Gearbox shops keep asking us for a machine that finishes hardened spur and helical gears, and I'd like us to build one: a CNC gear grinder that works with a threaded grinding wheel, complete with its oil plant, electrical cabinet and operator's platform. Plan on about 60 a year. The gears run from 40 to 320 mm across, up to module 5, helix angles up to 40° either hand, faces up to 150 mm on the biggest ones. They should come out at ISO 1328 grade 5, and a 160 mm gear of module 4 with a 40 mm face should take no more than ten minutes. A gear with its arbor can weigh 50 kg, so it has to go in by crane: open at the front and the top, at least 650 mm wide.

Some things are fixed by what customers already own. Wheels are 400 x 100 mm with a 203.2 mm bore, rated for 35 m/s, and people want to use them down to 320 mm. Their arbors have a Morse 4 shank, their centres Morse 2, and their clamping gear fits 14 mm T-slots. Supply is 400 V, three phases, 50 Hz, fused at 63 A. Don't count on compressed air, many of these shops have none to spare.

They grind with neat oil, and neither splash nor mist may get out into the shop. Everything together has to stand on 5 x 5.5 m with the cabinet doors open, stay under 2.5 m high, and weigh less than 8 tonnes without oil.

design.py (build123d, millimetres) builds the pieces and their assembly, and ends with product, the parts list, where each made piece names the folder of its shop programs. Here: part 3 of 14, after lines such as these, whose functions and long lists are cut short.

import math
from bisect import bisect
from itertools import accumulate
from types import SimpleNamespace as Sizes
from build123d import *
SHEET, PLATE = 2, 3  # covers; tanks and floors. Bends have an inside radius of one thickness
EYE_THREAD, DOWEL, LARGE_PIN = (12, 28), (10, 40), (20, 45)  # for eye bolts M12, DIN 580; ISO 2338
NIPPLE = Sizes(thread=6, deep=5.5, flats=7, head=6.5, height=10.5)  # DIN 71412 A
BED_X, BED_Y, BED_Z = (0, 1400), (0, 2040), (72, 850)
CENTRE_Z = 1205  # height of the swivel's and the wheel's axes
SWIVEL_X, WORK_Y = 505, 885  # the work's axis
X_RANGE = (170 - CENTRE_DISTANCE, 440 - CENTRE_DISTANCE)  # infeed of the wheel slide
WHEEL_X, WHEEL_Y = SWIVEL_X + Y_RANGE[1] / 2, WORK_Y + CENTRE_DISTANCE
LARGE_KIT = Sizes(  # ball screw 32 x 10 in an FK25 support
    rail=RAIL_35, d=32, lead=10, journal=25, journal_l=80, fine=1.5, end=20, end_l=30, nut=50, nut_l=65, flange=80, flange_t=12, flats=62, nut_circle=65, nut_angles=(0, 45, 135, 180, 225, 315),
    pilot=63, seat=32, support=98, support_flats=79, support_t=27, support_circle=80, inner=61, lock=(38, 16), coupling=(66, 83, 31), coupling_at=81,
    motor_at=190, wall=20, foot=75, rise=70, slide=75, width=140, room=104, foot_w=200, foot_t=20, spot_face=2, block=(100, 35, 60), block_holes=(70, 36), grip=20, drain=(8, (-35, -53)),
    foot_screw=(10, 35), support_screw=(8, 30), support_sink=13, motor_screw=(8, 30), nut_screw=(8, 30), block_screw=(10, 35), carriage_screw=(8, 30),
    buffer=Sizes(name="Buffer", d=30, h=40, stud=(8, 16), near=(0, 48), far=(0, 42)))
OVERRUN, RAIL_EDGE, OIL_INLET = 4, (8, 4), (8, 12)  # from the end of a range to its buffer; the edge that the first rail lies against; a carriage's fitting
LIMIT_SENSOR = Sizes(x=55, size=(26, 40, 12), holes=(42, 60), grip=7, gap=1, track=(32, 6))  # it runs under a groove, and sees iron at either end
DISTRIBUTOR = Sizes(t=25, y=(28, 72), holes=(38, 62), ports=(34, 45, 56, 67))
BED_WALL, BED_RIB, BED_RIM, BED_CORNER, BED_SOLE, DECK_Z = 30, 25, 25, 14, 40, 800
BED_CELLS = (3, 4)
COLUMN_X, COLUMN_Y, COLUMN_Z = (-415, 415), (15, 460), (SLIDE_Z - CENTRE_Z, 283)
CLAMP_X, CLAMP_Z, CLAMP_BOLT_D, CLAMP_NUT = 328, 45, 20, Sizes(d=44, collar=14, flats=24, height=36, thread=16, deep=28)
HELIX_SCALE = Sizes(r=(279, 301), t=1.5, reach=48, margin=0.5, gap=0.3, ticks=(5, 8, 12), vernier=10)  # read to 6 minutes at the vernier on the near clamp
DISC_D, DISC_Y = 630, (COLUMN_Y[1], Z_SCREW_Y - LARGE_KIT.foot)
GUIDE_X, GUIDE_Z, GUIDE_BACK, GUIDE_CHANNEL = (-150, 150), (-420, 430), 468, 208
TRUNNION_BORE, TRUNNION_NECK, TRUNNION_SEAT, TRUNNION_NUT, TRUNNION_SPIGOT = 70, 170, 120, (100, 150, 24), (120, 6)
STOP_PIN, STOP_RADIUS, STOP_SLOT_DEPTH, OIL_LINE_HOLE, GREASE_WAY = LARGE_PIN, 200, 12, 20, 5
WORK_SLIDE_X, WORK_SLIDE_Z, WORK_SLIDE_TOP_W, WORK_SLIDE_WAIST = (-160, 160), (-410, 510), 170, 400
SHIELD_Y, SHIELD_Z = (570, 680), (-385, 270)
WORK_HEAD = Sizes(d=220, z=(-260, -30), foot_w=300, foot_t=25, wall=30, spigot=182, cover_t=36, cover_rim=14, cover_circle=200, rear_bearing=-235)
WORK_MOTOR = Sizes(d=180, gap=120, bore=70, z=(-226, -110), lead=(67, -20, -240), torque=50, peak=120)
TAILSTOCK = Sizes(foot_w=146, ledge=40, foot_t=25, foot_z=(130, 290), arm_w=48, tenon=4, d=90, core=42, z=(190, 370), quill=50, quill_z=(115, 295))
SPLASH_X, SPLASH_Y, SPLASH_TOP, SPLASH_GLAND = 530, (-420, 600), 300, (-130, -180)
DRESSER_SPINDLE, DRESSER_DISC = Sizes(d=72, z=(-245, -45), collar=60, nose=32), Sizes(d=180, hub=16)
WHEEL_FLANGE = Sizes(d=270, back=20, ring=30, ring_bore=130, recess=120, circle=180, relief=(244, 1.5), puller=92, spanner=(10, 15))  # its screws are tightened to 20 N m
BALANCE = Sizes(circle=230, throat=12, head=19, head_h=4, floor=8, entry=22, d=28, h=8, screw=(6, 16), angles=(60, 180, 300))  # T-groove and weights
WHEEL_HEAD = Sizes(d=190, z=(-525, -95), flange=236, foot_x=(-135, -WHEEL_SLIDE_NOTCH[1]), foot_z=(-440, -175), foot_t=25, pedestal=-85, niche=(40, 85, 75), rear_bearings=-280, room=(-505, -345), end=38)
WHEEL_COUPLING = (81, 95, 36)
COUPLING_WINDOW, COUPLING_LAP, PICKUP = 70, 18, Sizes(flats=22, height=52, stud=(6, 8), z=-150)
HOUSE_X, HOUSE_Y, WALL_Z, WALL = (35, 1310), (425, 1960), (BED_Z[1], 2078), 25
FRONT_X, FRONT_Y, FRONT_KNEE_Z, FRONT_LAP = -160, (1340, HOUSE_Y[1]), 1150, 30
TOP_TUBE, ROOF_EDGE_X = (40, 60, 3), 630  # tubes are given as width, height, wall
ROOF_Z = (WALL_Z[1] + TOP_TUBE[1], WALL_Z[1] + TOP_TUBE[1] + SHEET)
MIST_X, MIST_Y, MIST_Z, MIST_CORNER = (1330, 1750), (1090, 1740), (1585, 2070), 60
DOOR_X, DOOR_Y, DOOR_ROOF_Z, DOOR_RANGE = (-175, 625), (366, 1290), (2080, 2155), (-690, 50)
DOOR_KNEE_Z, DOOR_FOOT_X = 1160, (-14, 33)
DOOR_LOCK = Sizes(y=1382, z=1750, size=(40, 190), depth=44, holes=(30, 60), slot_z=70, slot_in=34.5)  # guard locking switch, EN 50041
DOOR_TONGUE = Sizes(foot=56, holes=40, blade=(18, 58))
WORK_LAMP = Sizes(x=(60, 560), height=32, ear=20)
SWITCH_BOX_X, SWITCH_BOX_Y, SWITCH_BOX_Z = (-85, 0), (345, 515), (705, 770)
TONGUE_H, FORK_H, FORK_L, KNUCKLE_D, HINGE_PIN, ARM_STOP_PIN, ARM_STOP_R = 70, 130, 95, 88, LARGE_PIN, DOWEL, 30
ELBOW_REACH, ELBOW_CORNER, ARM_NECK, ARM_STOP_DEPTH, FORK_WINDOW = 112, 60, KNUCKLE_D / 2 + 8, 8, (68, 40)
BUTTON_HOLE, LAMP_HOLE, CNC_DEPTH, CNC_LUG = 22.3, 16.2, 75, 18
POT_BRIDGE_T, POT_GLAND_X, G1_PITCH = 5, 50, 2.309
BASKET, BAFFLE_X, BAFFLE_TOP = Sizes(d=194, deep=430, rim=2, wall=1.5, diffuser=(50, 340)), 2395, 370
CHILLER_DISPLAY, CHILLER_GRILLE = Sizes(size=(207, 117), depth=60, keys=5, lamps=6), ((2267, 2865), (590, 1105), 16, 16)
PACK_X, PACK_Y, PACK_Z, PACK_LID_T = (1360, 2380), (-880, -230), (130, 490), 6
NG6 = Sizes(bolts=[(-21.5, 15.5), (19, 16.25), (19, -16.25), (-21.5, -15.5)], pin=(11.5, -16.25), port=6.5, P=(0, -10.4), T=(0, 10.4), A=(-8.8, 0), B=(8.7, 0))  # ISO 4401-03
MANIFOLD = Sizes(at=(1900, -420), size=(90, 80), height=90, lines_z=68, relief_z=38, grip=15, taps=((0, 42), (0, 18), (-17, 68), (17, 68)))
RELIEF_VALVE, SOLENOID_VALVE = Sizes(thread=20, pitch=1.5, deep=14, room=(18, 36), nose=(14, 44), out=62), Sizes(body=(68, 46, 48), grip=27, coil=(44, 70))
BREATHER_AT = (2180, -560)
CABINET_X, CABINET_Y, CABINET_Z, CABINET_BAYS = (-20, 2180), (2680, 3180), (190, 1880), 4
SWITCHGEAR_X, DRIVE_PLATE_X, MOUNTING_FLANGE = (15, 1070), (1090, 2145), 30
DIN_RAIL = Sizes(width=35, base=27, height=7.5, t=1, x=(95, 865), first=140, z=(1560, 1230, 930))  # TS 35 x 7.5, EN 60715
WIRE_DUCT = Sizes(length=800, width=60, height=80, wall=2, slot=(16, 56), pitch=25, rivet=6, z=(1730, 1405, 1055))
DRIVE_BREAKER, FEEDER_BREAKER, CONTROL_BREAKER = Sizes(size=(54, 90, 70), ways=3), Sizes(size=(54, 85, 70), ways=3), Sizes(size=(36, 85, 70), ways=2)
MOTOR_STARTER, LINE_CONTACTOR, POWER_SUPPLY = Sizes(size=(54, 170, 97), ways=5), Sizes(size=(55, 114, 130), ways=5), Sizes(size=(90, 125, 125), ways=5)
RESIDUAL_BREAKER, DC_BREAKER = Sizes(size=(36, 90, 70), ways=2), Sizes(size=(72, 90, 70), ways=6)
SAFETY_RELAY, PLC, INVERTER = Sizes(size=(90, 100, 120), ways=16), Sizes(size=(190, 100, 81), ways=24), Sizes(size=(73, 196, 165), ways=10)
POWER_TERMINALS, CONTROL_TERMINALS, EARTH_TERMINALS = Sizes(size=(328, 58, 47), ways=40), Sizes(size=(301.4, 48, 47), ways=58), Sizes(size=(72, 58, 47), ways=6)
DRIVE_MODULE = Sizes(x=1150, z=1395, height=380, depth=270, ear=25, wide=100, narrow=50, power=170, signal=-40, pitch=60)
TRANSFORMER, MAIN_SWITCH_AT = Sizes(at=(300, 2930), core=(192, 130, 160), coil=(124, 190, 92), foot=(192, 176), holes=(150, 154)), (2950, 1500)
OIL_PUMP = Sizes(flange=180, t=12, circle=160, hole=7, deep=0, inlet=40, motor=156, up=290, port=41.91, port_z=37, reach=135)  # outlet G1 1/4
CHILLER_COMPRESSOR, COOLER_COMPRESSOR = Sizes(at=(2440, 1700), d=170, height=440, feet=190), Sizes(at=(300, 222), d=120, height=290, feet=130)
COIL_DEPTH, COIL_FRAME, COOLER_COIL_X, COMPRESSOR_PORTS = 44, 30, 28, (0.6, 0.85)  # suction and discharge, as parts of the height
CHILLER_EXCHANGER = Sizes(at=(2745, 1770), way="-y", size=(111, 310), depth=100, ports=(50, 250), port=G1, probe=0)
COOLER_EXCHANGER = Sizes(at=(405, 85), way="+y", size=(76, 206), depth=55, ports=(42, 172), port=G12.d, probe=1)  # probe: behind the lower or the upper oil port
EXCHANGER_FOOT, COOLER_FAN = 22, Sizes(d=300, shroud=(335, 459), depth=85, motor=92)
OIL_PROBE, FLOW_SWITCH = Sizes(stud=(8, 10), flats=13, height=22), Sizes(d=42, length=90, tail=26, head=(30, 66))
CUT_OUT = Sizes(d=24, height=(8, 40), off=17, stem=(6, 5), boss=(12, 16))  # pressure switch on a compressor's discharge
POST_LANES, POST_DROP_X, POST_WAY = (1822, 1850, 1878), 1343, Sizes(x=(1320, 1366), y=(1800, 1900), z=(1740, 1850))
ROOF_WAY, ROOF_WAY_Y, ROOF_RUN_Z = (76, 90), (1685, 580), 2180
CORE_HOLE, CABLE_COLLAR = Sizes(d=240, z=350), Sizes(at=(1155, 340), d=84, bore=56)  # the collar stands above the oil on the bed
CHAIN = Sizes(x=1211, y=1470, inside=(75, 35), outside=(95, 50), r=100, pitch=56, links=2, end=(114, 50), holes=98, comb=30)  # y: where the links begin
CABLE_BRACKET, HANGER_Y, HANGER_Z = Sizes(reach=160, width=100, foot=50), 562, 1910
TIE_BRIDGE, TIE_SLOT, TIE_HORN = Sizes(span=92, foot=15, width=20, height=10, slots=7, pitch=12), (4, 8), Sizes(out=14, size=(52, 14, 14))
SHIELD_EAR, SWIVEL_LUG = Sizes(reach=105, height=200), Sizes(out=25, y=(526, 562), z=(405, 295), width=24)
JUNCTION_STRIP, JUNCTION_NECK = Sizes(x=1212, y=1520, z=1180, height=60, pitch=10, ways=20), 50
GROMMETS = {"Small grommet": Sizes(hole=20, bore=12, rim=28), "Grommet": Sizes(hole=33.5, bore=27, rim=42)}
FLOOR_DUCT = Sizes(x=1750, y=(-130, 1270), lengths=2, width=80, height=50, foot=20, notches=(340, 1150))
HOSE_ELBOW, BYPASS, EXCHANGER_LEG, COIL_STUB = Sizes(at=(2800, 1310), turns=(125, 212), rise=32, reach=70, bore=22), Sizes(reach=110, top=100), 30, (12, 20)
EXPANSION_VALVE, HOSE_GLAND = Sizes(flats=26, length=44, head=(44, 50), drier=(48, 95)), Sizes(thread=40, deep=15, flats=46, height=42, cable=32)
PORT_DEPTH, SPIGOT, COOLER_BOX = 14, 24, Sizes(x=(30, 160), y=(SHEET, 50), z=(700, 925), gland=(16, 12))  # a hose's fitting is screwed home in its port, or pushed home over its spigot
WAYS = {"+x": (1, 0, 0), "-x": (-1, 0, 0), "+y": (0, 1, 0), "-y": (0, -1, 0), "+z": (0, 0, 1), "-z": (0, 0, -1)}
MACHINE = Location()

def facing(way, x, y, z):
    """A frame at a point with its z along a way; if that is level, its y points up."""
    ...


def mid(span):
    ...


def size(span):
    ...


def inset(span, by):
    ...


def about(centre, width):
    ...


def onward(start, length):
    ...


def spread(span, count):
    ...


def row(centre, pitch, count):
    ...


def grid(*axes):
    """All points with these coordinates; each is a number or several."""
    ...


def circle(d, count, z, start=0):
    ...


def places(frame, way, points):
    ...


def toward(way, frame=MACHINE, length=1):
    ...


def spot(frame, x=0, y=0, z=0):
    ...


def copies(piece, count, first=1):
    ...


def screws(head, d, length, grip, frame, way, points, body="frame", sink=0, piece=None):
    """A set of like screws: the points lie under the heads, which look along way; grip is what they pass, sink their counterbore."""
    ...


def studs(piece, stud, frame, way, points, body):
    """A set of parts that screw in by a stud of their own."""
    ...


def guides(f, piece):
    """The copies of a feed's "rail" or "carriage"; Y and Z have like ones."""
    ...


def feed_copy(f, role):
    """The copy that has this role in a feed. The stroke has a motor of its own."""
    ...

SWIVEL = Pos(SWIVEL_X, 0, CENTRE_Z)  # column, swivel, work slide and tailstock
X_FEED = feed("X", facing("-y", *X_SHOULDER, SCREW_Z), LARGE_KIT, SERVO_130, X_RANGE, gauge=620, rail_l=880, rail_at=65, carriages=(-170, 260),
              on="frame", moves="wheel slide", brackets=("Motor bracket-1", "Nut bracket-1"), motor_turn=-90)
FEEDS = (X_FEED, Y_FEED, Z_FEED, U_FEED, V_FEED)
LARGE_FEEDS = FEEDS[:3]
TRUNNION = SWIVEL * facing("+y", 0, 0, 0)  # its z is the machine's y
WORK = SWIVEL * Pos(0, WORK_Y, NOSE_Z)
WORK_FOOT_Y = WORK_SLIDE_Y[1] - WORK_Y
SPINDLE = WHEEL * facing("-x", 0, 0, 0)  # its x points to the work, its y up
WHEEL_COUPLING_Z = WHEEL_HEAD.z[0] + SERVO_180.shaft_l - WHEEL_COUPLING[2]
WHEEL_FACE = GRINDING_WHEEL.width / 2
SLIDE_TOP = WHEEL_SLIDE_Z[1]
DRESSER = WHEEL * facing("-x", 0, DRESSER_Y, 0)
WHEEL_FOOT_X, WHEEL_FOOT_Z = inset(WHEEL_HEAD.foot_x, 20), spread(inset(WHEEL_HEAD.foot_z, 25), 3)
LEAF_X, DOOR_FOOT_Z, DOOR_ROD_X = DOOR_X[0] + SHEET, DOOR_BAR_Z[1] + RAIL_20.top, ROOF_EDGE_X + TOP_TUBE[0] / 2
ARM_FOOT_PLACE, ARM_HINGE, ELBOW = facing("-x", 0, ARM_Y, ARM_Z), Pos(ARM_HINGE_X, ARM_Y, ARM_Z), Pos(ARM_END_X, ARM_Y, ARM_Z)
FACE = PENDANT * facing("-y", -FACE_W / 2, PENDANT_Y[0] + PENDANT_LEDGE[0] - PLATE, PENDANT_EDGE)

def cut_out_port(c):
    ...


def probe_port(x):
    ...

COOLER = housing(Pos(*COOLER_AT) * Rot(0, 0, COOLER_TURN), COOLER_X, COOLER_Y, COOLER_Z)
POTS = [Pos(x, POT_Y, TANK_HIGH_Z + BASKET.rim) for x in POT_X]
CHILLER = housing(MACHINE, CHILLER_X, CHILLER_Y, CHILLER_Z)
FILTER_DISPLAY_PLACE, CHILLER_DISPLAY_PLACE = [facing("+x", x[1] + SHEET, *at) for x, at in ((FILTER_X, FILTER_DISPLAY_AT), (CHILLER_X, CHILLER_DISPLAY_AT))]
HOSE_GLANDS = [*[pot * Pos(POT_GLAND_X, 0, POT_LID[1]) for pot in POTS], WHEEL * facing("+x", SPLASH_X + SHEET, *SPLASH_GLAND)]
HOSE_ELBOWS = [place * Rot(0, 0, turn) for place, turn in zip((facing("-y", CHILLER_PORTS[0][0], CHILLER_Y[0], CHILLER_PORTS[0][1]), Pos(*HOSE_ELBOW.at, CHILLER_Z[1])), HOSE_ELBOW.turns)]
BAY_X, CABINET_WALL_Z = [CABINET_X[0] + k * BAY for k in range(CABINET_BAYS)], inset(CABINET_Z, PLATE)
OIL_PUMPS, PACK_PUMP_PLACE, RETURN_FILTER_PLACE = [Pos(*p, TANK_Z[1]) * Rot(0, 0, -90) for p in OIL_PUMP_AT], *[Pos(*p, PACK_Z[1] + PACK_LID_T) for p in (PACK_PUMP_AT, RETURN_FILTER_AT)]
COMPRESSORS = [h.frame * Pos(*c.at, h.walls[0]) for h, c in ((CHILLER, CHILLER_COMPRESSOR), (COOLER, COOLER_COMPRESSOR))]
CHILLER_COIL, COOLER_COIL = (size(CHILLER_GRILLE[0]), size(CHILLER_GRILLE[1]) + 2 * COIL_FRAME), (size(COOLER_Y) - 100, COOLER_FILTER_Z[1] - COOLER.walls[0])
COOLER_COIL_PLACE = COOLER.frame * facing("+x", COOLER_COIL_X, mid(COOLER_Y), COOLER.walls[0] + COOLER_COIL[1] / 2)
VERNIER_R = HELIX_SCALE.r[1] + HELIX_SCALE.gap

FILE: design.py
VERNIER_ANGLE = math.degrees(math.asin(CLAMP_Z / VERNIER_R))
SCALE_PLACE = TRUNNION * Pos(0, 0, DISC_Y[1]) * Rot(0, 0, VERNIER_ANGLE)
SCALE_SCREWS = screws("Button", 5, 8, HELIX_SCALE.t, SCALE_PLACE, "+z", [(*polar(HELIX_SCALE.r[0] + 7, a), HELIX_SCALE.t) for a in (-35, 35)], "swivel")
NIPPLE_STUD = (NIPPLE.thread, NIPPLE.deep)
BUSH_NIPPLES = studs("Grease nipple", NIPPLE_STUD, TRUNNION, "-z", circle((TRUNNION_BORE + TRUNNION_NUT[0]) / 2, 2, COLUMN_Y[0] - TRUNNION_NUT[2] - 4, 90), "swivel")
QUILL_NIPPLE = studs("Grease nipple", NIPPLE_STUD, SWIVEL, "+y", [(0, WORK_Y + TAILSTOCK.d / 2 - 1, mid(TAILSTOCK.z))], "tailstock")
WORK_DOWELS = places(WORK, "+y", grid(about(0, 254), WORK_FOOT_Y + WORK_HEAD.foot_t - DOWEL[1], -192))
WHEEL_DOWELS = places(SPINDLE, "+y", grid(WHEEL_FOOT_X[0], SLIDE_TOP + WHEEL_HEAD.foot_t - DOWEL[1], inset(WHEEL_HEAD.foot_z, 55)))
ARM_HINGE_PINS = [ARM_HINGE * Pos(0, 0, z) for z in (-FORK_H / 2, FORK_H / 2 - HINGE_PIN[1])]
ARM_STOP, SWIVEL_STOP = ARM_HINGE * Pos(ARM_STOP_R, 0, TONGUE_H / 2 - ARM_STOP_DEPTH + 1), TRUNNION * Pos(0, -STOP_RADIUS, COLUMN_Y[1] + 10 - STOP_PIN[1])
WORK_GLAND = WORK * facing("+x", WORK_HEAD.d / 2, *WORK_MOTOR.lead[1:])
COUPLING_WINDOW_Z, HEAD_PAD_Y = onward(WHEEL_COUPLING_Z, WHEEL_COUPLING[1]), WHEEL_HEAD.d / 2 + 3
COUPLING_LID_SCREWS = screws("Button", 6, 12, SHEET, SPINDLE, "+y", grid(0, HEAD_PAD_Y + SHEET, inset(COUPLING_WINDOW_Z, -COUPLING_LAP / 2)), "wheel slide")
PICKUP_STUD = studs("Vibration pickup", PICKUP.stud, SPINDLE, "+y", [(0, HEAD_PAD_Y, PICKUP.z)], "wheel slide")
FLANGE_FACE = WHEEL_FACE + WHEEL_FLANGE.ring
WEIGHTS = [SPINDLE * Pos(*polar(BALANCE.circle / 2, a), FLANGE_FACE - BALANCE.floor) for a in BALANCE.angles]

EDGE_RIB_Z = (DOOR_KNEE_Z + 5, WALL_Z[1] - 5)
PANEL_RIB, DOOR_RIB = Pos(FRONT_X + SHEET, FRONT_Y[0], 0), Pos(LEAF_X + SHEET, DOOR_Y[1] - PLATE - 2, 0)
DOOR_LOCK_PLACE, TONGUE_PLACE = facing("+x", FRONT_X + SHEET, DOOR_LOCK.y, DOOR_LOCK.z), DOOR_RIB * Pos(0, 0, DOOR_LOCK.z + DOOR_LOCK.slot_z)
DOOR_LOCK_SCREWS = screws("Button", 6, 12, SHEET, DOOR_LOCK_PLACE, "-z", [(x, y, -SHEET) for x, y in zip(*[about(0, pitch) for pitch in DOOR_LOCK.holes])])
TONGUE_SCREWS = screws("Button", 5, 8, PLATE, TONGUE_PLACE, "-y", grid(WALL / 2, -PLATE, about(0, DOOR_TONGUE.holes)), "door")
WORK_LAMP_PLACE = Pos(0, FRONT_Y[0] + TOP_TUBE[0] / 2, WALL_Z[1])
WORK_LAMP_SCREWS = screws("Button", 5, 8, PLATE, WORK_LAMP_PLACE, "-z", grid(inset(WORK_LAMP.x, WORK_LAMP.ear / 2), 0, -PLATE))

MANIFOLD_PLACE, BREATHER_PLACE = [Pos(*p, PACK_Z[1] + PACK_LID_T) for p in (MANIFOLD.at, BREATHER_AT)]
VALVE_PLACE, RELIEF_PLACE = MANIFOLD_PLACE * Pos(0, 0, MANIFOLD.height), MANIFOLD_PLACE * facing("+y", 0, MANIFOLD.size[1] / 2, MANIFOLD.relief_z)
MANIFOLD_SCREWS = screws("Cap", 6, 25, MANIFOLD.grip, MANIFOLD_PLACE, "+z", [(x, y, MANIFOLD.grip) for x, y in zip(*[about(0, side - 18) for side in MANIFOLD.size])],
                         sink=MANIFOLD.height - MANIFOLD.grip)
VALVE_SCREWS = screws("Cap", 5, 35, SOLENOID_VALVE.grip, VALVE_PLACE, "+z", [(*p, SOLENOID_VALVE.grip) for p in NG6.bolts], sink=SOLENOID_VALVE.body[2] - SOLENOID_VALVE.grip)
EXCHANGERS = [h.frame * facing(x.way, *x.at, h.walls[0]) for h, x in ((CHILLER, CHILLER_EXCHANGER), (COOLER, COOLER_EXCHANGER))]
EXCHANGER_SCREWS = [screws("Button", 6, 12, PLATE, place, "+y", grid(about(0, x.size[0] + EXCHANGER_FOOT), PLATE, 0)) for place, x in zip(EXCHANGERS, (CHILLER_EXCHANGER, COOLER_EXCHANGER))]
OIL_PROBES = [studs("Oil probe", OIL_PROBE.stud, place, "-z", [probe_port(x)], "frame") for place, x in zip(EXCHANGERS, (CHILLER_EXCHANGER, COOLER_EXCHANGER))]
CUT_OUTS = [place * cut_out_port(c) for place, c in zip(COMPRESSORS, (CHILLER_COMPRESSOR, COOLER_COMPRESSOR))]
COOLER_FAN_PLACE = COOLER_COIL_PLACE * Pos(0, 0, COIL_DEPTH)
COOLER_FAN_SCREWS = screws("Button", 6, 12, SHEET, COOLER_FAN_PLACE, "+z", grid(about(0, COOLER_FAN.d - 60), about(0, COOLER_COIL[1] - COIL_FRAME), SHEET))

MOUNTING_Y = onward(CABINET_Y[0] + WALL + 2, MOUNTING_FLANGE)


def on_plate(x, z):
    return facing("+y", x, MOUNTING_Y[0] + PLATE, z)


def side_by_side(x, z, gap, widths):
    """The places on the mounting plates of a row of units."""
    return [on_plate(x + sum(widths[:k]) + k * gap + width / 2, z) for k, width in enumerate(widths)]


RAIL_SIZES = (
    [DRIVE_BREAKER, *[FEEDER_BREAKER] * 3, *[CONTROL_BREAKER] * 2, RESIDUAL_BREAKER, DC_BREAKER, *[MOTOR_STARTER] * 5],
    [POWER_SUPPLY, SAFETY_RELAY, PLC, LINE_CONTACTOR, LINE_CONTACTOR, INVERTER],
    [POWER_TERMINALS, EARTH_TERMINALS, CONTROL_TERMINALS])
PROTECTION_ROW, CONTROL_ROW, TERMINAL_ROW = [side_by_side(DIN_RAIL.first, z, gap, [unit.size[0] for unit in units]) for z, gap, units in zip(DIN_RAIL.z, (4, 16, 10), RAIL_SIZES)]
DRIVE_ROW = side_by_side(DRIVE_MODULE.x, DRIVE_MODULE.z, 1, [DRIVE_MODULE.wide] * 3 + [DRIVE_MODULE.narrow] * 2)
DIN_RAILS, TRANSFORMER_PLACE = [on_plate(mid(DIN_RAIL.x), z) for z in DIN_RAIL.z], Pos(*TRANSFORMER.at, CABINET_WALL_Z[0])
DUCT_REACH = (WIRE_DUCT.length + WIRE_DUCT.width) / 2 + 1
SWITCHGEAR_DUCTS = [*[on_plate(mid(DIN_RAIL.x), z) for z in WIRE_DUCT.z], on_plate(mid(DIN_RAIL.x) + DUCT_REACH, WIRE_DUCT.z[0] + WIRE_DUCT.pitch - WIRE_DUCT.length / 2) * Rot(0, 0, 90)]
DRIVE_DUCTS = [on_plate(DRIVE_PLATE_X[0] + 20 + WIRE_DUCT.length / 2, WIRE_DUCT.z[0])]
MAIN_SWITCH_PLACE = facing("-x", CABINET_X[0], *MAIN_SWITCH_AT)
PLATE_FIXINGS = grid([*inset(SWITCHGEAR_X, 110), *inset(DRIVE_PLATE_X, 40)], MOUNTING_Y[1] - 11)
PLATE_FOOT_SCREWS = screws("Button", 6, 12, PLATE, MACHINE, "+z", [(*p, CABINET_WALL_Z[0] + PLATE) for p in PLATE_FIXINGS])

PLATE_TOP_SCREWS = screws("Button", 5, 8, PLATE, MACHINE, "-z", [(*p, CABINET_WALL_Z[1] - PLATE) for p in PLATE_FIXINGS])
DIN_RAIL_SCREWS = [screws("Button", 5, 8, DIN_RAIL.t, rail, "+z", grid(about(0, 0.6 * size(DIN_RAIL.x)), 0, DIN_RAIL.t)) for rail in DIN_RAILS]
DRIVE_SCREWS = [screws("Button", 6, 12, PLATE, place, "+z", grid(0, about(0, DRIVE_MODULE.height + DRIVE_MODULE.ear), PLATE)) for place in DRIVE_ROW]
TRANSFORMER_SCREWS = screws("Button", 6, 12, PLATE, TRANSFORMER_PLACE, "+z", grid(*[about(0, pitch) for pitch in TRANSFORMER.holes], PLATE))


# ======== Cables, wires and hoses ========
# A route is a list. A name is an end, or a hold that is already there; to() is a corner; tie(), gland() and fork() are holds;
# a number is the free length of a stretch that moves, all others are cut to their way; a dict holds words of that stretch; a frame holds from there on.
LAID, TIE_BRIDGES, HARNESSES = [], [], []
BRAID, IN_CHAIN, SHORT_RUN = {"cover": "braid"}, {"chain": True}, 400


def to(x=None, y=None, z=None, **words):
    """The next corner of a route."""
    return Sizes(**{"kind": "corner", "at": (x, y, z), "name": None, "on": None, "face": None, "along": None, "d": None, **words})


def tie(on, face, name=None, **at):
    """A cable tie at a point of a face of that copy; the bundle lies on the face."""
    return to(kind="tie", on=on, face=face, name=name, **at)


def gland(on, name=None, **at):
    return to(kind="gland", on=on, name=name, **at)


def fork(name, **at):
    return to(kind="fork", name=name, **at)


def grommet(on, piece="Small grommet", **at):
    """The route passes a sheet in a grommet; the point lies in the middle of the sheet. One that is named grips the bundle."""
    return to(kind=piece, on=on, **at)


def tie_bridge(on, face, along, *at, frame=MACHINE):
    """A strap that is spot-welded inside a cover, for bundles that run along a way."""
    place = frame * Plane(at, Vector(WAYS[along]).cross(Vector(WAYS[face])), WAYS[face]).location
    TIE_BRIDGES.append(Sizes(copy=f"Tie bridge-{len(TIE_BRIDGES) + 1}", on=on, face=face, along=along, place=place, top=Vector(at) + Vector(WAYS[face]) * TIE_BRIDGE.height))
    return TIE_BRIDGES[-1]


def over(bridge, name=None, **at):
    return tie(bridge.copy, bridge.face, name, **{**dict(zip("xyz", bridge.top)), "along": bridge.along, **at})


def early(copy):
    """What is shut in later gets its plug or tie while it can be reached."""
    return {"after": FITTED_EARLY[copy]} if copy in FITTED_EARLY else {}


def socket(on, by, place, **words):
    """An end at a frame whose z points out of the socket."""
    return {"on": on, "by": by, "at": place.position, "out": toward("+z", place), **({} if "exit" in words else {"row": toward("+x", place)}), **early(on), **words}


def clamps(on, frame, way, points):
    """An end in ferrules; points gives the mouth of each terminal by its number."""
    middle = sum((Vector(p) for p in points.values()), Vector()) / len(points)
    return socket(on, "ferrule", frame * facing(way, *middle), pins={str(pin): spot(frame, *p) for pin, p in points.items()})


def cable(kind, start, end, nets=(), amps=0.1):
    return Sizes(kind=kind[0], d=kind[1], ends=(start, end), nets=nets, amps=amps if isinstance(amps, tuple) else [0 if net == "PE" else amps for net in nets], single=False)


def wires(kind, start, end, nets, amps):
    """Single wires, one for each net."""
    return [Sizes(kind=kind[0], d=kind[1], ends=(start, end), nets=[net], amps=amps, single=True) for net in nets]


def across(lines):
    sizes = sorted(line.d for line in lines)
    return sum(sizes) if len(sizes) < 3 else max(sum(sizes[-2:]), 1.2 * math.hypot(*sizes))


def colour(net, k):
    return "green-yellow" if net == "PE" else "blue" if net in ("N", "0V") else CORE_COLOURS[k % len(CORE_COLOURS)]


def conductors(ends, lines):
    """The wires and cables of a harness. Each takes the next free pins of its ends; single wires of one net share a twin ferrule."""
    taken, listed = {name: [] for name in ends}, {"wires": [], "cables": []}

    def pin(end, key):
        if key not in taken[end]:
            taken[end].append(key)
        k = taken[end].index(key)
        return list(ends[end]["pins"])[k] if "pins" in ends[end] else str(k + 1)

    for n, line in enumerate(lines):
        start, end = line.ends
        if line.single:
            net = line.nets[0]
            kind = line.kind.rpartition(" ")[0] + " green-yellow" if net == "PE" else line.kind
            listed["wires"].append([net, f"{start}.{pin(start, net)}", f"{end}.{pin(end, net)}", kind, 0 if net == "PE" else line.amps])
        else:
            cores = [[net, pin(start, (n, k)), pin(end, (n, k)), colour(net, k), line.amps[k]] for k, net in enumerate(line.nets)]
            listed["cables"].append({"kind": line.kind, "d": line.d, "from": start, "to": end, **({"cores": cores} if cores else {})})
    return listed


def harness(title, ends, lines, *routes, **words):
    """Lays lines along routes that branch like a tree, and notes each tie and hole for the piece that has it."""
    root = {}
    for route in routes:
        for step in route:
            if isinstance(step, Sizes) and (step.name or step.kind in ("tie", "gland", "fork")) or isinstance(step, str):
                if isinstance(step, Sizes):
                    step.name = step.name or f"{step.kind} {len(root)}"
                name = getattr(step, "name", step)
                trail = root.setdefault(name, [name] if step is route[0] else [*trail, name])

    def passing(name):
        trails = [(line, *(root[end] for end in line.ends)) for line in lines]
        return [line for line, a, b in trails if (name in a) != (name in b) or name == [n for n in a if n in b][-1]]

    def point(stop):
        return stop if isinstance(stop, Vector) else holds[stop]["at"] if stop in holds else plug_tail(ends[stop])[0]

    holds, runs = {}, []
    for first, *steps in routes:
        frame, via, said, here = MACHINE, [first], {}, point(first)
        for step in steps:
            if isinstance(step, Location):
                frame = step
            elif isinstance(step, dict):
                said = {**said, **step}
            elif isinstance(step, int):
                via.insert(1, step)
            elif isinstance(step, str):
                tail, way = plug_tail(ends[step])
                corner = tail + way * (here - tail).dot(way)
                if (corner - here).length > (here - tail).length / 10 and not any(isinstance(v, int) for v in via):
                    via.append(corner)
                via.append(step)
            else:
                last = spot(frame.inverse(), *here)
                at = Vector([old if new is None else new for old, new in zip(last, step.at)])
                along = step.along or max((w for w in WAYS if not step.face or w[1] != step.face[1]), key=lambda w: (at - last).dot(Vector(WAYS[w])))
                d = (step.d or across(passing(step.name))) if step.name else 0
                if step.on:
                    place = Plane(at, WAYS[along], WAYS[step.face]).location if step.face else facing(along, *at)
                    LAID.append(Sizes(kind=step.kind, on=step.on, d=d, place=frame * place))
                here = spot(frame, *(at + Vector(WAYS[step.face]) * (d / 2 + 0.2) if step.face else at))
                if step.name:
                    by = f"{step.kind}-{len(laid(step.kind))}" if step.kind in GROMMETS else step.on
                    holds[step.name] = {**({"tie" if step.face else "by": by, **early(by)} if by else {}), "at": here, "along": toward(along, frame)}
                via.append(step.name or here)
            if len(via) > 1 and isinstance(via[-1], str):
                runs.append(stretch(via, [point(stop) for stop in via if not isinstance(stop, int)], [line for line in passing(via[0]) if line in passing(via[-1])], said))
                via, said = via[-1:], {}
    HARNESSES.append({"name": title, "ends": ends, "holds": holds, "runs": runs, **conductors(ends, lines), "after": ALL_IN_PLACE, **words})


def plug_tail(end):
    """Where the cable leaves an end, and which way."""
    out, height = Vector(end["out"]), next((height for kind, height in PLUG_HEIGHT.items() if end["by"].startswith(kind)), 0)
    if "exit" in end:
        way = Vector(end["exit"]).normalized()
        return end["at"] + (out * 0.6 + way * 0.2) * height, way
    return end["at"] + out * height, out


def led(points, radius):
    """The length of a line that is led through points, and evenly spaced points along it. Its bends have the radius where the legs leave room."""
    corners = [points[0], *[b for a, b in zip(points, points[1:]) if (b - a).length > 0.1]]
    legs = [b - a for a, b in zip(corners, corners[1:])]
    halves = [math.radians(min(a.get_angle(b), 170)) / 2 for a, b in zip(legs, legs[1:])]
    reach = [0, *[radius * math.tan(half) for half in halves], 0]
    room = [min(1, leg.length / (a + b + 0.1)) for leg, a, b in zip(legs, reach, reach[1:])]
    line = corners[:1]
    for k, (corner, half) in enumerate(zip(corners[1:], halves)):
        before, behind = [leg.normalized() * reach[k + 1] * min(room[k:k + 2]) for leg in legs[k:k + 2]]
        line += [corner + (behind * u ** 2 - before * (1 - u) ** 2) / (1 - 2 * u * (1 - u) * (1 - math.cos(half))) for u in spread((0, 1), 9)]
    line.append(corners[-1])
    gone = [0, *accumulate((b - a).length for a, b in zip(line, line[1:]))]
    marks = [(bisect(gone, s), s) for s in spread((0, gone[-1]), int(2 * gone[-1] / radius) + 2)[1:-1]]
    return round(gone[-1]), [[round(v, 1) for v in line[k] + (line[k - 1] - line[k]) * ((gone[k] - s) / (gone[k] - gone[k - 1]))] for k, s in marks]


def stretch(via, points, bundle, said):
    """A run between two stops. Single wires are dressed, as is all in a duct; cables and hoses are cut to their way."""
    length, way = led(points, max((5.5 if "screened" in line.kind else 4) * line.d for line in bundle) + across(bundle) / 2)
    if isinstance(via[1], int):
        return {"via": via, **said}
    if length > SHORT_RUN and "in" in said:
        return {"via": via, "dressed": True, **said}
    cover = {"cover": said.get("cover", "ties")} if "cover" in said or len(bundle) > 3 and length > SHORT_RUN / 2 else {}
    if all(line.single for line in bundle):
        return {"via": via, "dressed": True, **cover}
    return {"via": [via[0], length, *way, via[-1]], **cover}


def laid(kind, on=None):
    return [mark for mark in LAID if mark.kind == kind and on in (None, mark.on)]


def phases(load):
    return [f"{load} U", f"{load} V", f"{load} W", "PE"]


def motor_socket(copy, place, motor, k, exit=None):
    by, back, height = motor.plugs[k]
    return socket(copy, by, place * facing("+y", 0, height, -back), fitted_in_place=True, **({"exit": WAYS.get(exit, exit)} if exit else {}))


def feed_sockets(k, **exits):
    return {f.name: motor_socket(feed_copy(f, "motor"), f.motor_place, f.motor, k, exits.get(f.name)) for f in FEEDS}


def terminals(copy, side, first, count, step=1):
    """Ways of a unit on the rails, in its top (side 1) or its bottom (-1); they count toward +x."""
    place, unit = RAIL_GEAR[copy]
    ways = row(0, -unit.size[0] / unit.ways, unit.ways)
    return clamps(copy, place, "+y" if side > 0 else "-y", {k: (ways[k - 1], side * unit.size[1] / 2, unit.size[2] - 28) for k in range(first, first + count * step, step)})


def drive_socket(axis, count=0):
    """An axis's terminals under its drive module, or its encoder socket in the front."""
    (copy, place, axes), = [(copy, place, copy.split()[0]) for copy, place in zip(DRIVE_MODULES[1:], DRIVE_ROW[1:]) if axis in copy.split()[0]]
    m, k = DRIVE_MODULE, axes.index(axis)
    if count:
        return clamps(copy, place, "-y", {n + 1: (0, -m.height / 2 - 6, z) for n, z in enumerate(row(row(m.power, m.pitch, len(axes))[k], 42 / count, count))})
    return socket(copy, "RJ45", place * Pos(0, row(m.signal, m.pitch, len(axes))[k], m.depth - 14), keyed="axis label")


def junction_ways(side, first, count):
    s = JUNCTION_STRIP
    return clamps("Junction box-1", MACHINE, "+z" if side > 0 else "-z", {k: (s.x, row(s.y, s.pitch, s.ways)[k - 1], s.z + side * s.height / 2) for k in range(first, first + count)})


def through_ribs(axis, centre, ribs, aside=0):
    """Ties at the core holes of the bed's ribs, for a bundle that runs along axis."""
    floor = math.ceil(CORE_HOLE.z - math.sqrt(CORE_HOLE.d ** 2 / 4 - (abs(aside) + TIE_HORN.size[1]) ** 2))
    return [tie("Bed-1", "+z", **{axis: rib + BED_RIB / 2 + TIE_HORN.out, "xy".replace(axis, ""): centre + aside, "z": floor}) for rib in ribs]


def down_the_post(lane):
    return [to(y=POST_LANES[lane]), to(z=POST_WAY.z[1] - 35), to(x=POST_DROP_X), to(z=620)]


def to_the_collar(aside):
    return [to(BED_CELL_X[2] + aside, BED_RIB_Y[2] + 100, 240), *through_ribs("y", BED_CELL_X[2], BED_RIB_Y[::-1], aside), to(CABLE_COLLAR.at[0] + aside / 2, CABLE_COLLAR.at[1])]


def through_chain(lane):
    length = round(CHAIN.end[1] + CHAIN.comb / 2 + CHAIN_BRIDGE.top.Y - CHAIN.y + 2 * CHAIN.links * CHAIN.pitch + math.pi * CHAIN.r)
    return [to(y=1640), to(z=CHAIN_COMB_Z + 10), tie("Drag chain-1", "+z", y=CHAIN.y + CHAIN.end[1] + CHAIN.comb / 2, z=CHAIN_COMB_Z), length, IN_CHAIN, over(CHAIN_BRIDGE, x=lane)]


def along_the_roof(name):
    return [{"in": "Roof duct-1"}, to(y=ROOF_WAY_Y[0] + 15), to(z=ROOF_RUN_Z), to(y=ROOF_WAY_Y[1] - 15), fork(name, z=2060)]


def down_the_far_wall(x):
    return [to(y=1870), to(x=x, z=1880), to(y=1944, z=1740), *[over(bridge, x=x) for bridge in FAR_BRIDGES]]


def to_the_swivel(length, y, name=None):
    """The loop that hangs from the bracket under the roof to the lugs on the swivel."""
    x, (upper, lower) = SWIVEL_X + GUIDE_X[1] + SWIVEL_LUG.out, [CENTRE_Z + z for z in SWIVEL_LUG.z]
    return [to(z=2030), to(y=HANGER_Y - 6, z=1980), tie("Cable bracket-2", "-y", y=HANGER_Y, z=HANGER_Z - 30), length, BRAID, to(1130, 550, 1420), to(830, 545, 1300),
            tie("Swivel-1", "+x", x=x, y=y, z=lower, along="+z"), tie("Swivel-1", "+x", name, x=x, z=upper)]


def to_the_work_slide(length, z, name=None):
    """The loop from that bracket to the ear of the rear way shield."""
    return [to(z=2030), to(y=HANGER_Y + 8, z=1980), tie("Cable bracket-2", "+y", y=HANGER_Y + PLATE, z=HANGER_Z - 30), length, BRAID, to(1200, 590, 1150), to(1020, 595, z - 170),
            tie("Way shield-2", "+y", name, x=EAR_X, y=EAR_Y, z=z, along="-x")]


def hose(title, kind, start, end, *route, **words):
    """A hose or tube between two ports, each a copy and a frame."""
    harness(title, {"in": socket(start[0], "fitting", start[1]), "out": socket(end[0], "fitting", end[1])}, [cable(kind, "in", "out")], ["in", *route, "out"], **words)


def lead(title, kind, start, end, nets, amps, *route):
    harness(title, {"from": start, "to": end}, [cable(kind, "from", "to", nets, amps)], ["from", *route, "to"])


def entry(on, way, *at, frame=MACHINE):
    """Where a cable enters a unit's terminal box."""
    return socket(on, "screw", frame * facing(way, *at), pitch=2)


def loom(title, lane, *links):
    """Single wires in the cabinet's ducts. A link is a kind of wire, its nets and amps, and the terminals that it joins in turn: (copy, side, first way, step) or an end."""
    ends, lines, arms = {}, [], {}
    for kind, nets, amps, *points in links:
        names = [f"{p['on']} {nets[0]}" if isinstance(p, dict) else f"{p[0]} {'top' if p[1] > 0 else 'bottom'} {p[2]}" for p in points]
        ends.update({name: p if isinstance(p, dict) else terminals(*p[:3], len(nets), *p[3:]) for name, p in zip(names, points)})
        lines += [wire for a, b in zip(names, names[1:]) for wire in wires(kind, a, b, nets, amps)]
    d, riser = WIRE_DUCT, SWITCHGEAR_DUCTS[3].position.X
    y, rise = row(PLATE_Y + d.height / 2, 13.5, 4)[lane % 4], about(0, d.pitch)[lane // 4]
    ducts = {f"Wire duct-{k}": place.position for k, place in enumerate(SWITCHGEAR_DUCTS + DRIVE_DUCTS, 1) if k in (1, 2, 3, 5)}
    for name, end in sorted(ends.items(), key=lambda item: abs(item[1]["at"].X - riser)):
        at = end["at"]
        duct = min((k for k, p in ducts.items() if (p.X < riser) == (at.X < riser) and (p.Z - at.Z) * end["out"][2] > 0), key=lambda k: abs(ducts[k].Z - at.Z))
        free = set(row(ducts[duct].X, d.pitch, d.length // d.pitch)) - {x for _, x in arms.setdefault(duct, [])}
        arms[duct].append((name, min(sorted(free), key=lambda x: abs(x - at.X))))
        arms[duct].sort(key=lambda slot: abs(slot[1] - riser))

    def drop(duct, name, x):
        """From the middle of a duct through a slot to an end."""
        at, out, level = ends[name]["at"], ends[name]["out"][2], ducts[duct].Z
        return [to(x, y, level + rise), to(x, y, level - out * (d.width / 2 + 14)), to(at.X, at.Y, at.Z + out * 28), name]

    order = sorted(arms, key=lambda duct: (ducts[duct].Z, ducts[duct].X))
    first, branches = arms[order[0]].pop(), []
    trunk = drop(order[0], *first)[::-1]
    for duct in order:
        z, back = ducts[duct].Z + rise, math.copysign(20, riser - ducts[duct].X)
        last = drop(duct, *arms[duct].pop()) if duct != order[0] or len(order) == 1 else []
        forks = [step for name, x in arms[duct][::-1 if duct == order[0] else 1] for step in ({"in": duct}, fork(f"at {name}", x=x + back, y=y, z=z))]
        branches += [[f"at {name}", *drop(duct, name, x)] for name, x in arms[duct]]
        inside = [{"in": duct}] if forks or ducts[duct].X < riser else []  # a lone wire to the drives has most of its way outside their duct
        if duct == order[0]:
            trunk += [*forks, {"in": duct}, *(last or [to(x=riser)])]
        elif duct == order[-1]:
            trunk += [to(z=z), *forks, *inside, *last]
        else:
            trunk.append(fork(f"at {duct}", z=z - 30))
            branches.insert(0, [f"at {duct}", to(z=z), *forks, *inside, *last])
    harness(title, ends, lines, trunk, *branches, after=CABINET_OPEN)


def button_row(title, k, level, devices):
    """The wires of one row of the panel, two to each device, up to a plug of the CNC."""
    *others, (far, _, _) = devices = sorted(devices, key=lambda device: device[1])
    ends = {copy: socket(copy, "ferrule", FACE * facing("-z", *at, -depth), pitch=6) for copy, at, depth in devices}
    harness(title, {"CNC": socket("CNC unit-1", f"Micro-Fit 2x{len(devices)}", CNC_BACK * facing("-z", 70, 300 + 30 * k, 0), keyed="row number"), **ends},
            [wire for copy in ends for wire in wires(PANEL_WIRE, "CNC", copy, [copy, f"{copy} common"], 0.02)],
            ["CNC", FACE, to(z=-112 - 10 * k), to(x=12), to(y=level), to(z=-76), *[fork(f"at {copy}", x=at[0] - 10) for copy, at, _ in others], to(x=devices[-1][1][0]), far],
            *[[f"at {copy}", FACE, to(x=at[0]), copy] for copy, at, _ in others], after="Contact block-1")


def way_oil_port(f, end, k):
    return f.nut * facing(("-z", "+z")[end], -(f.kit.block[0] + DISTRIBUTOR.t) / 2, DISTRIBUTOR.ports[k], inset((0, f.kit.block[2]), -OIL_INLET[1])[end])


def way_oil_tubes(f, distributor, slide):
    """From a feed's distributor to its four carriages and its nut; they all travel with the slide."""
    kit, rail = f.kit, f.kit.rail
    hose(f"{f.name} nut oil tube", OIL_TUBE, (distributor, way_oil_port(f, 0, 0)), (f"{f.name} ball nut-1", f.nut * facing("-x", 2 - kit.flange / 2 - OIL_INLET[1], kit.flange / 8, -kit.flange_t / 2)),
         f.nut, to(z=-30), to(x=-92), to(y=kit.flange / 8, z=-kit.flange_t / 2), after=slide)
    for k, (carriage, (end, port)) in enumerate(zip(f.carriages, ((0, 2), (1, 1), (1, 3), (1, 2))), 1):
        inlet = carriage * facing("+x", rail.long / 2 + OIL_INLET[1], 0, mid((rail.h, rail.top - 2)))
        turn, (x, y, z) = inset((0, kit.block[2]), -35 if k == 4 else -30)[end], spot(f.nut.inverse() * inlet, z=20)
        crossing = [to(x=-30, y=kit.slide - 6), to(x=60)] if x > 0 else []
        aside = 170 if f is X_FEED and k % 2 else 30  # the longest tubes cut the corner
        beside_the_rail = [to(x=x - math.copysign(aside, x), y=kit.slide - 6), to(x=x - math.copysign(30, x), z=z)] if abs(z - turn) > 50 or end and z < turn else []
        hose(f"{f.name} carriage {k} oil tube", OIL_TUBE, (distributor, way_oil_port(f, end, port)), (guides(f, "carriage")[k - 1], inlet), f.nut, to(z=turn), *crossing, *beside_the_rail, after=slide)


def exchanger_port(k, side, level):
    """Side 0 takes the oil and 1 the refrigerant; level 0 is the lower port."""
    x, name = (CHILLER_EXCHANGER, COOLER_EXCHANGER)[k], ("Chiller", "Cooler")[k]
    return f"{name} exchanger-1", EXCHANGERS[k] * Pos(about(0, x.ports[0])[side], about(EXCHANGER_LEG + x.size[1] / 2, x.ports[1])[level], x.depth / 2)


def compressor_port(k, level):
    c, name = (CHILLER_COMPRESSOR, COOLER_COMPRESSOR)[k], ("Chiller", "Cooler")[k]
    return f"{name} compressor-1", COMPRESSORS[k] * facing("+x", c.d / 2 + 30, 0, COMPRESSOR_PORTS[level] * c.height)


def cut_out_entry(k):
    return entry(f"Refrigerant switch-{k + 1}", "+y", 0, CUT_OUT.d / 2, CUT_OUT.height[1] - 10, frame=CUT_OUTS[k])


def probe_entry(k):
    return entry(f"Oil probe-{k + 1}", "+y", 0, OIL_PROBE.flats / 2, OIL_PROBE.height - 6, frame=OIL_PROBES[k].seats[0])


def chiller_input(u):
    return entry("Chiller display-1", "-y", u, 4.1 - CHILLER_DISPLAY.size[1] / 2, -40, frame=CHILLER_DISPLAY_PLACE)


def coil_stubs(outside):
    """Outlet and inlet of a condenser, beside its fins."""
    return grid(-outside[0] / 2 - COIL_STUB[0] / 2 - 1, about(0, outside[1] - 120))


def coil_port(copy, place, outside, level):
    return copy, place * Pos(*coil_stubs(outside)[level], COIL_DEPTH + COIL_STUB[1])


def elbow_port(k, outside=True):
    return f"Hose elbow-{k + 1}", HOSE_ELBOWS[k] * (facing("+x", HOSE_ELBOW.reach, 0, HOSE_ELBOW.rise) if outside else facing("-z", 0, 0, -14))


def pump_port(k):
    return f"Oil pump-{k + 1}", OIL_PUMPS[k] * facing("+x", OIL_PUMP.reach - PORT_DEPTH, 0, OIL_PUMP.port_z)


def relief_hose(title, k, *route):
    """From a pump's relief valve through the lid of a pot to the diffuser in its basket."""
    hose(title, OIL_HOSE, (f"Oil pump-{k + 1}", OIL_PUMPS[k] * Pos(BYPASS.reach, 0, BYPASS.top - SPIGOT)), (f"Filter basket-{k + 1}", POTS[k] * Pos(POT_GLAND_X, 0, BASKET.diffuser[1] - BASKET.deep)),
         *route, HOSE_GLANDS[k], gland(f"Gland M40-{k + 1}", x=0, y=0, z=HOSE_GLAND.height / 2))


def manifold_port(way, *at):
    return "Manifold-1", MANIFOLD_PLACE * facing(way, *at) * Pos(0, 0, -PORT_DEPTH)


# Kinds of line, each with its diameter
CORE_COLOURS = ("brown", "black", "grey", "white", "red", "violet", "pink", "orange")
PLUG_HEIGHT = {"M23": 64, "M17": 52, "M12 power": 46, "M12": 40, "M8": 30, "RJ45": 22, "D-sub": 34, "pluggable": 10, "Micro-Fit": 8, "ring": 11, "ferrule": 5, "screw": 2}
SPINDLE_CABLE, SERVO_CABLE, BRAKE_CABLE, SMALL_SERVO_CABLE = ("4x4 screened chain cable", 11.9), ("4x1.5 screened chain cable", 8.5), ("6x2.5 screened chain cable", 11.5), ("4x0.75 screened chain cable", 7)
SPINDLE_FEEDER, WORK_CABLE = ("4x6 screened chain cable", 13.5), ("4x2.5 screened chain cable", 10)  # sized for the warmth of the bundle in the bridge
SUPPLY_CABLE, MOTOR_CABLE, MAINS_CABLE, BLOWER_CABLE = ("4x25 cable", 24), ("4x1.5 cable", 8), ("3x1.5 cable", 7.5), ("3x0.75 chain cable", 6)
ENCODER_CABLE, SENSOR_CABLE, PICKUP_CABLE = ("8x0.14 screened encoder chain cable", 5.4), ("3x0.25 chain cable", 4.2), ("2x0.25 screened robot cable", 4.5)
LOCK_CABLE, VALVE_CABLE, LAMP_CABLE = ("6x0.5 cable", 6.6), ("4x0.75 chain cable", 6.5), ("2x0.5 cable", 5)
PENDANT_CABLE, STOP_CABLE, BUS_CABLE, PULSE_CABLE = ("3x1 robot cable", 6), ("4x0.34 robot cable", 5), ("Cat6 robot cable", 6), ("4x0.14 screened robot cable", 4.5)
STOP_NETS, GUARD_NETS = ["stop 1 out", "stop 1 in", "stop 2 out", "stop 2 in"], ["guard 1 out", "guard 1 in", "guard 2 out", "guard 2 in"]
PULSE_NETS, PICKUP_NETS = ["+5V", "0V", "infeed A", "infeed B"], ["pickup", "pickup return"]
HAND_UNIT_NETS = ["stop 1 link", "stop 1 in", "stop 2 link", "stop 2 in", "+5V", "0V", "hand A", "hand B", "axis 1", "axis 2", "axis 4", "step"]  # its stop lies in series with the panel's
MAIN_WIRE, FEED_WIRE, LOAD_WIRE, MAINS_WIRE = ("10 mm2 black", 6.1), ("6 mm2 black", 4.9), ("1.5 mm2 black", 3), ("2.5 mm2 red", 3.6)
INCOMING_WIRE, BONDING_WIRE, EARTHING_WIRE = ("25 mm2 black", 9), ("16 mm2 green-yellow", 7.3), ("2.5 mm2 green-yellow", 3.6)
DC_WIRE, CONTROL_WIRE, PANEL_WIRE, LINES, DC, MAINS = ("4 mm2 blue", 4.3), ("0.75 mm2 blue", 2.4), ("0.25 mm2 blue", 1.5), ["L1", "L2", "L3"], ["24V pendant", "0V"], ["230V", "N", "PE"]
OIL_HOSE, PRESSURE_HOSE, QUILL_HOSE, GAUGE_HOSE = ("PVC oil hose DN25 grey", HOSE_GLAND.cable), *[(f"hydraulic hose DN{bore} black", d) for bore, d in ((10, 17), (6, 12), (2, 5))]
DRESSER_HOSE = ("PU oil hose 12x8 grey", 12)
OIL_TUBE, SUCTION_TUBE, GAS_TUBE, SMALL_GAS_TUBE, CAPILLARY = ("PA oil hose DN2.5 white", 4), *[(f"soft copper tube {d} brown", d) for d in (16, 12, 8, 3)]
CABINET_OPEN, ALL_IN_PLACE = "Cabinet cooler-1", "@cabinet"  # the cabinet is wired on the bench; the rest once all units stand, before doors and lids go on
FITTED_EARLY = {
    **{copy: copy for copy in [*copies("Feed motor", 2), *copies("Dresser feed motor", 2), "Z motor-1", *copies("Overtravel sensor", 3), *copies("Oil distributor", 3), "Work motor stator-1",
                               "Work encoder-1", "Bed-1", "Column-1", "Service socket-1", "Feed encoder-1", *copies("Oil pump", 2), "Pack pump-1", "Return filter-1", "Manifold-1", "Quill valve-1",
                               "Pack gauge-1", *copies("Pressure switch", 3), "Cooler compressor-1", "Cooler exchanger-1", "Cooler fan-1", "Cooler box-1", "Refrigerant switch-2", *copies("Oil probe", 2),
                               "Centrifuge-1", "Cable bridge-1", "Hose elbow-1", *copies("Filter basket", 2)]},
    **{copy: copy for f in LARGE_FEEDS for copy in [f"{f.name} ball nut-1", *guides(f, "carriage")]}}

RAIL_UNITS = [
    ["Drive breaker-1", *copies("Feeder breaker", 3), *copies("Control breaker", 2), "Residual breaker-1", "DC breaker-1", *copies("Motor starter", 5)],
    ["Power supply-1", "Safety relay-1", "PLC-1", *copies("Line contactor", 2), "Dresser inverter-1"],
    ["Power terminals-1", "Earth terminals-1", "Control terminals-1"]]
RAIL_GEAR = {copy: (place, unit) for rail in zip(RAIL_UNITS, (PROTECTION_ROW, CONTROL_ROW, TERMINAL_ROW), RAIL_SIZES) for copy, place, unit in zip(*rail)}
DRIVE_MODULES = ["Line module-1", "B drive module-1", "CZ drive module-1", "XY drive module-1", "UV drive module-1"]
PLATE_Y, SPLASH_FACE, REAR_FACE, SHELF_Z = MOUNTING_Y[0] + PLATE, WHEEL_X + SPLASH_X, HOUSE_X[1] - SHEET, CENTRE_Z + SPLASH_TOP
BED_PITCH = [(size(span) - 2 * BED_WALL + BED_RIB) / n for span, n in zip((BED_X, BED_Y), BED_CELLS)]
(BED_CELL_X, BED_RIB_X), (BED_CELL_Y, BED_RIB_Y) = [(row(mid(span), pitch, n), row(mid(span), pitch, n - 1)) for span, pitch, n in zip((BED_X, BED_Y), BED_PITCH, BED_CELLS)]
EAR_X, EAR_Y, UNDER_COLLAR = SWIVEL_X + WORK_SLIDE_X[1] + SHIELD_EAR.reach - 12, SHIELD_Y[0] + SHEET, DECK_Z - BED_WALL - TIE_HORN.out
CHAIN_PLACE, CHAIN_TOP = Pos(CHAIN.x, CHAIN.y, SHELF_Z + 1), SHELF_Z + 1 + 2 * CHAIN.r + CHAIN.outside[1]
CHAIN_COMB_Z = CHAIN_TOP - mid((CHAIN.inside[1], CHAIN.outside[1])) + 2
CABLE_BRACKETS = [Pos(REAR_FACE, CHAIN.y + CHAIN.end[1] / 2, CHAIN_TOP), Pos(REAR_FACE, HANGER_Y + PLATE, HANGER_Z) * Rot(90, 0, 0)]
CHAIN_SCREWS = screws("Button", 6, 12, PLATE, CABLE_BRACKETS[0], "+z", grid(about(CHAIN.x - REAR_FACE, CHAIN.holes), 0, PLATE))
CHAIN_BRIDGE = tie_bridge("Splash plate-1", "+z", "+y", CHAIN.x, CHAIN.y + CHAIN.end[1] - X_RANGE[0] + 15, SHELF_Z)
FAR_BRIDGES = [tie_bridge("Far wall-1", "-y", "-z", 1032, HOUSE_Y[1] - SHEET, z) for z in (1500, 905)]
ROOF_BRIDGES = [tie_bridge("Roof-1", "-z", "-x", x, 1500, ROOF_Z[0]) for x in (950, 200)]
LOCK_BRIDGE = tie_bridge("Front panel-1", "+x", "-z", FRONT_X + SHEET, 1500, 1800)
HOSE_BRIDGE = tie_bridge("Narrow end wall-1", "+y", "+z", 1240, HOUSE_Y[0] + SHEET, 1620)
SUPPLY_BRIDGE = tie_bridge("Cabinet side-1", "+x", "+z", CABINET_X[0] + SHEET, MAIN_SWITCH_AT[0], 950)
SENSOR_SOCKETS = {f"{f.name} limit": socket(f"Overtravel sensor-{k}", "M8 3", f.sensor * facing("-y", 0, LARGE_KIT.slide - LIMIT_SENSOR.gap - LIMIT_SENSOR.size[1] - 10, LIMIT_SENSOR.size[2] / 2))
                  for k, f in enumerate(LARGE_FEEDS, 1)}
DRESSER_SOCKETS = places(DRESSER, "+y", grid(about(0, 24), DRESSER_SPINDLE.d / 2 + 8, DRESSER_SPINDLE.z[0] + 20))
CNC_BACK = FACE * Pos(0, 0, -CNC_DEPTH)
BOX_GLANDS = grid(mid(SWITCH_BOX_X), about(mid(SWITCH_BOX_Y), 60), SWITCH_BOX_Z[0] - 22)
EARTH_SCREWS = screws("Button", 6, 12, 0, MACHINE, "+z", [(CABLE_COLLAR.at[0], CABLE_COLLAR.at[1] + mid((CABLE_COLLAR.d, CABLE_COLLAR.bore)) / 2, BED_Z[1]), (560, 2780, CABINET_WALL_Z[0])])
SUPPLY_ENTRY = Pos(2 * mid(CABINET_X) - FLOOR_DUCT.x, CABINET_Y[1] - 120, CABINET_WALL_Z[0])
MAIN_SWITCH_WAYS = [clamps("Main switch-1", MAIN_SWITCH_PLACE, way, {k: (x, y, -55) for k, x in enumerate(row(0, 17, 4), 1)}) for way, y in (("-y", -42), ("+y", 42))]
EXPANSION_PLACE = exchanger_port(0, 1, 0)[1] * Pos(0, 0, SPIGOT)
FLOW_PLACE = exchanger_port(0, 0, 0)[1]
COOLER_BOX_SCREWS = screws("Tapping", 4.2, 13, SHEET, COOLER.frame, "-y", grid(mid(COOLER_BOX.x), 0, inset(COOLER_BOX.z, 20)))
COOLER_BOX_GLANDS = grid(COOLER_BOX.x[1] + COOLER_BOX.gland[1], mid(COOLER_BOX.y),
                         [spread(inset(COOLER_BOX.z, 30), 7)[k] for k in (0, 2, 4, 6, 1, 3)])  # compressor, fan, supply, display, pressure switch, probe
COOLER_ENTRIES = [entry("Cooler box-1", "+x", *at, frame=COOLER.frame) for at in COOLER_BOX_GLANDS]

harness(
    "Motor cables",
    {**{f"{axis} drive": drive_socket(axis, 6 if axis == "Z" else 4) for axis in "BCZXYUV"},
     "inverter": terminals("Dresser inverter-1", -1, 1, 4), "terminals": terminals("Power terminals-1", -1, 34, 7), "junction box": junction_ways(1, 1, 19),
     **{axis: end for axis, end in feed_sockets(0, Y="+x", Z="-z").items() if axis in "XYZ"},
     "C": socket("Work motor stator-1", "lead", WORK * facing("+x", *WORK_MOTOR.lead), pitch=2),
     "mist collector": entry("Mist collector-1", "-x", MIST_X[0], 1700, 1860), "earth": terminals("Earth terminals-1", -1, 6, 1),
     "bed": socket(EARTH_SCREWS.names[0], "ring M6", EARTH_SCREWS.seats[0] * facing("-y", 0, 0, 0), row=WAYS["+z"])},

    [cable(SPINDLE_FEEDER, "B drive", "junction box", phases("B"), 18), cable(BLOWER_CABLE, "terminals", "junction box", phases("blower")[:3], 0.2),
     cable(SMALL_SERVO_CABLE, "inverter", "junction box", phases("dresser"), 2), *[cable(SMALL_SERVO_CABLE, f"{axis} drive", "junction box", phases(axis), 3) for axis in "VU"],
     cable(WORK_CABLE, "C drive", "C", phases("C"), 8), *[cable(SERVO_CABLE, f"{axis} drive", axis, phases(axis), 5) for axis in "XY"],
     cable(BRAKE_CABLE, "Z drive", "Z", [*phases("Z"), "brake", "0V"], (9, 9, 9, 0, 1, 1)), cable(MOTOR_CABLE, "terminals", "mist collector", phases("mist"), 1.5), *wires(MAIN_WIRE, "earth", "bed", ["PE"], 0)],
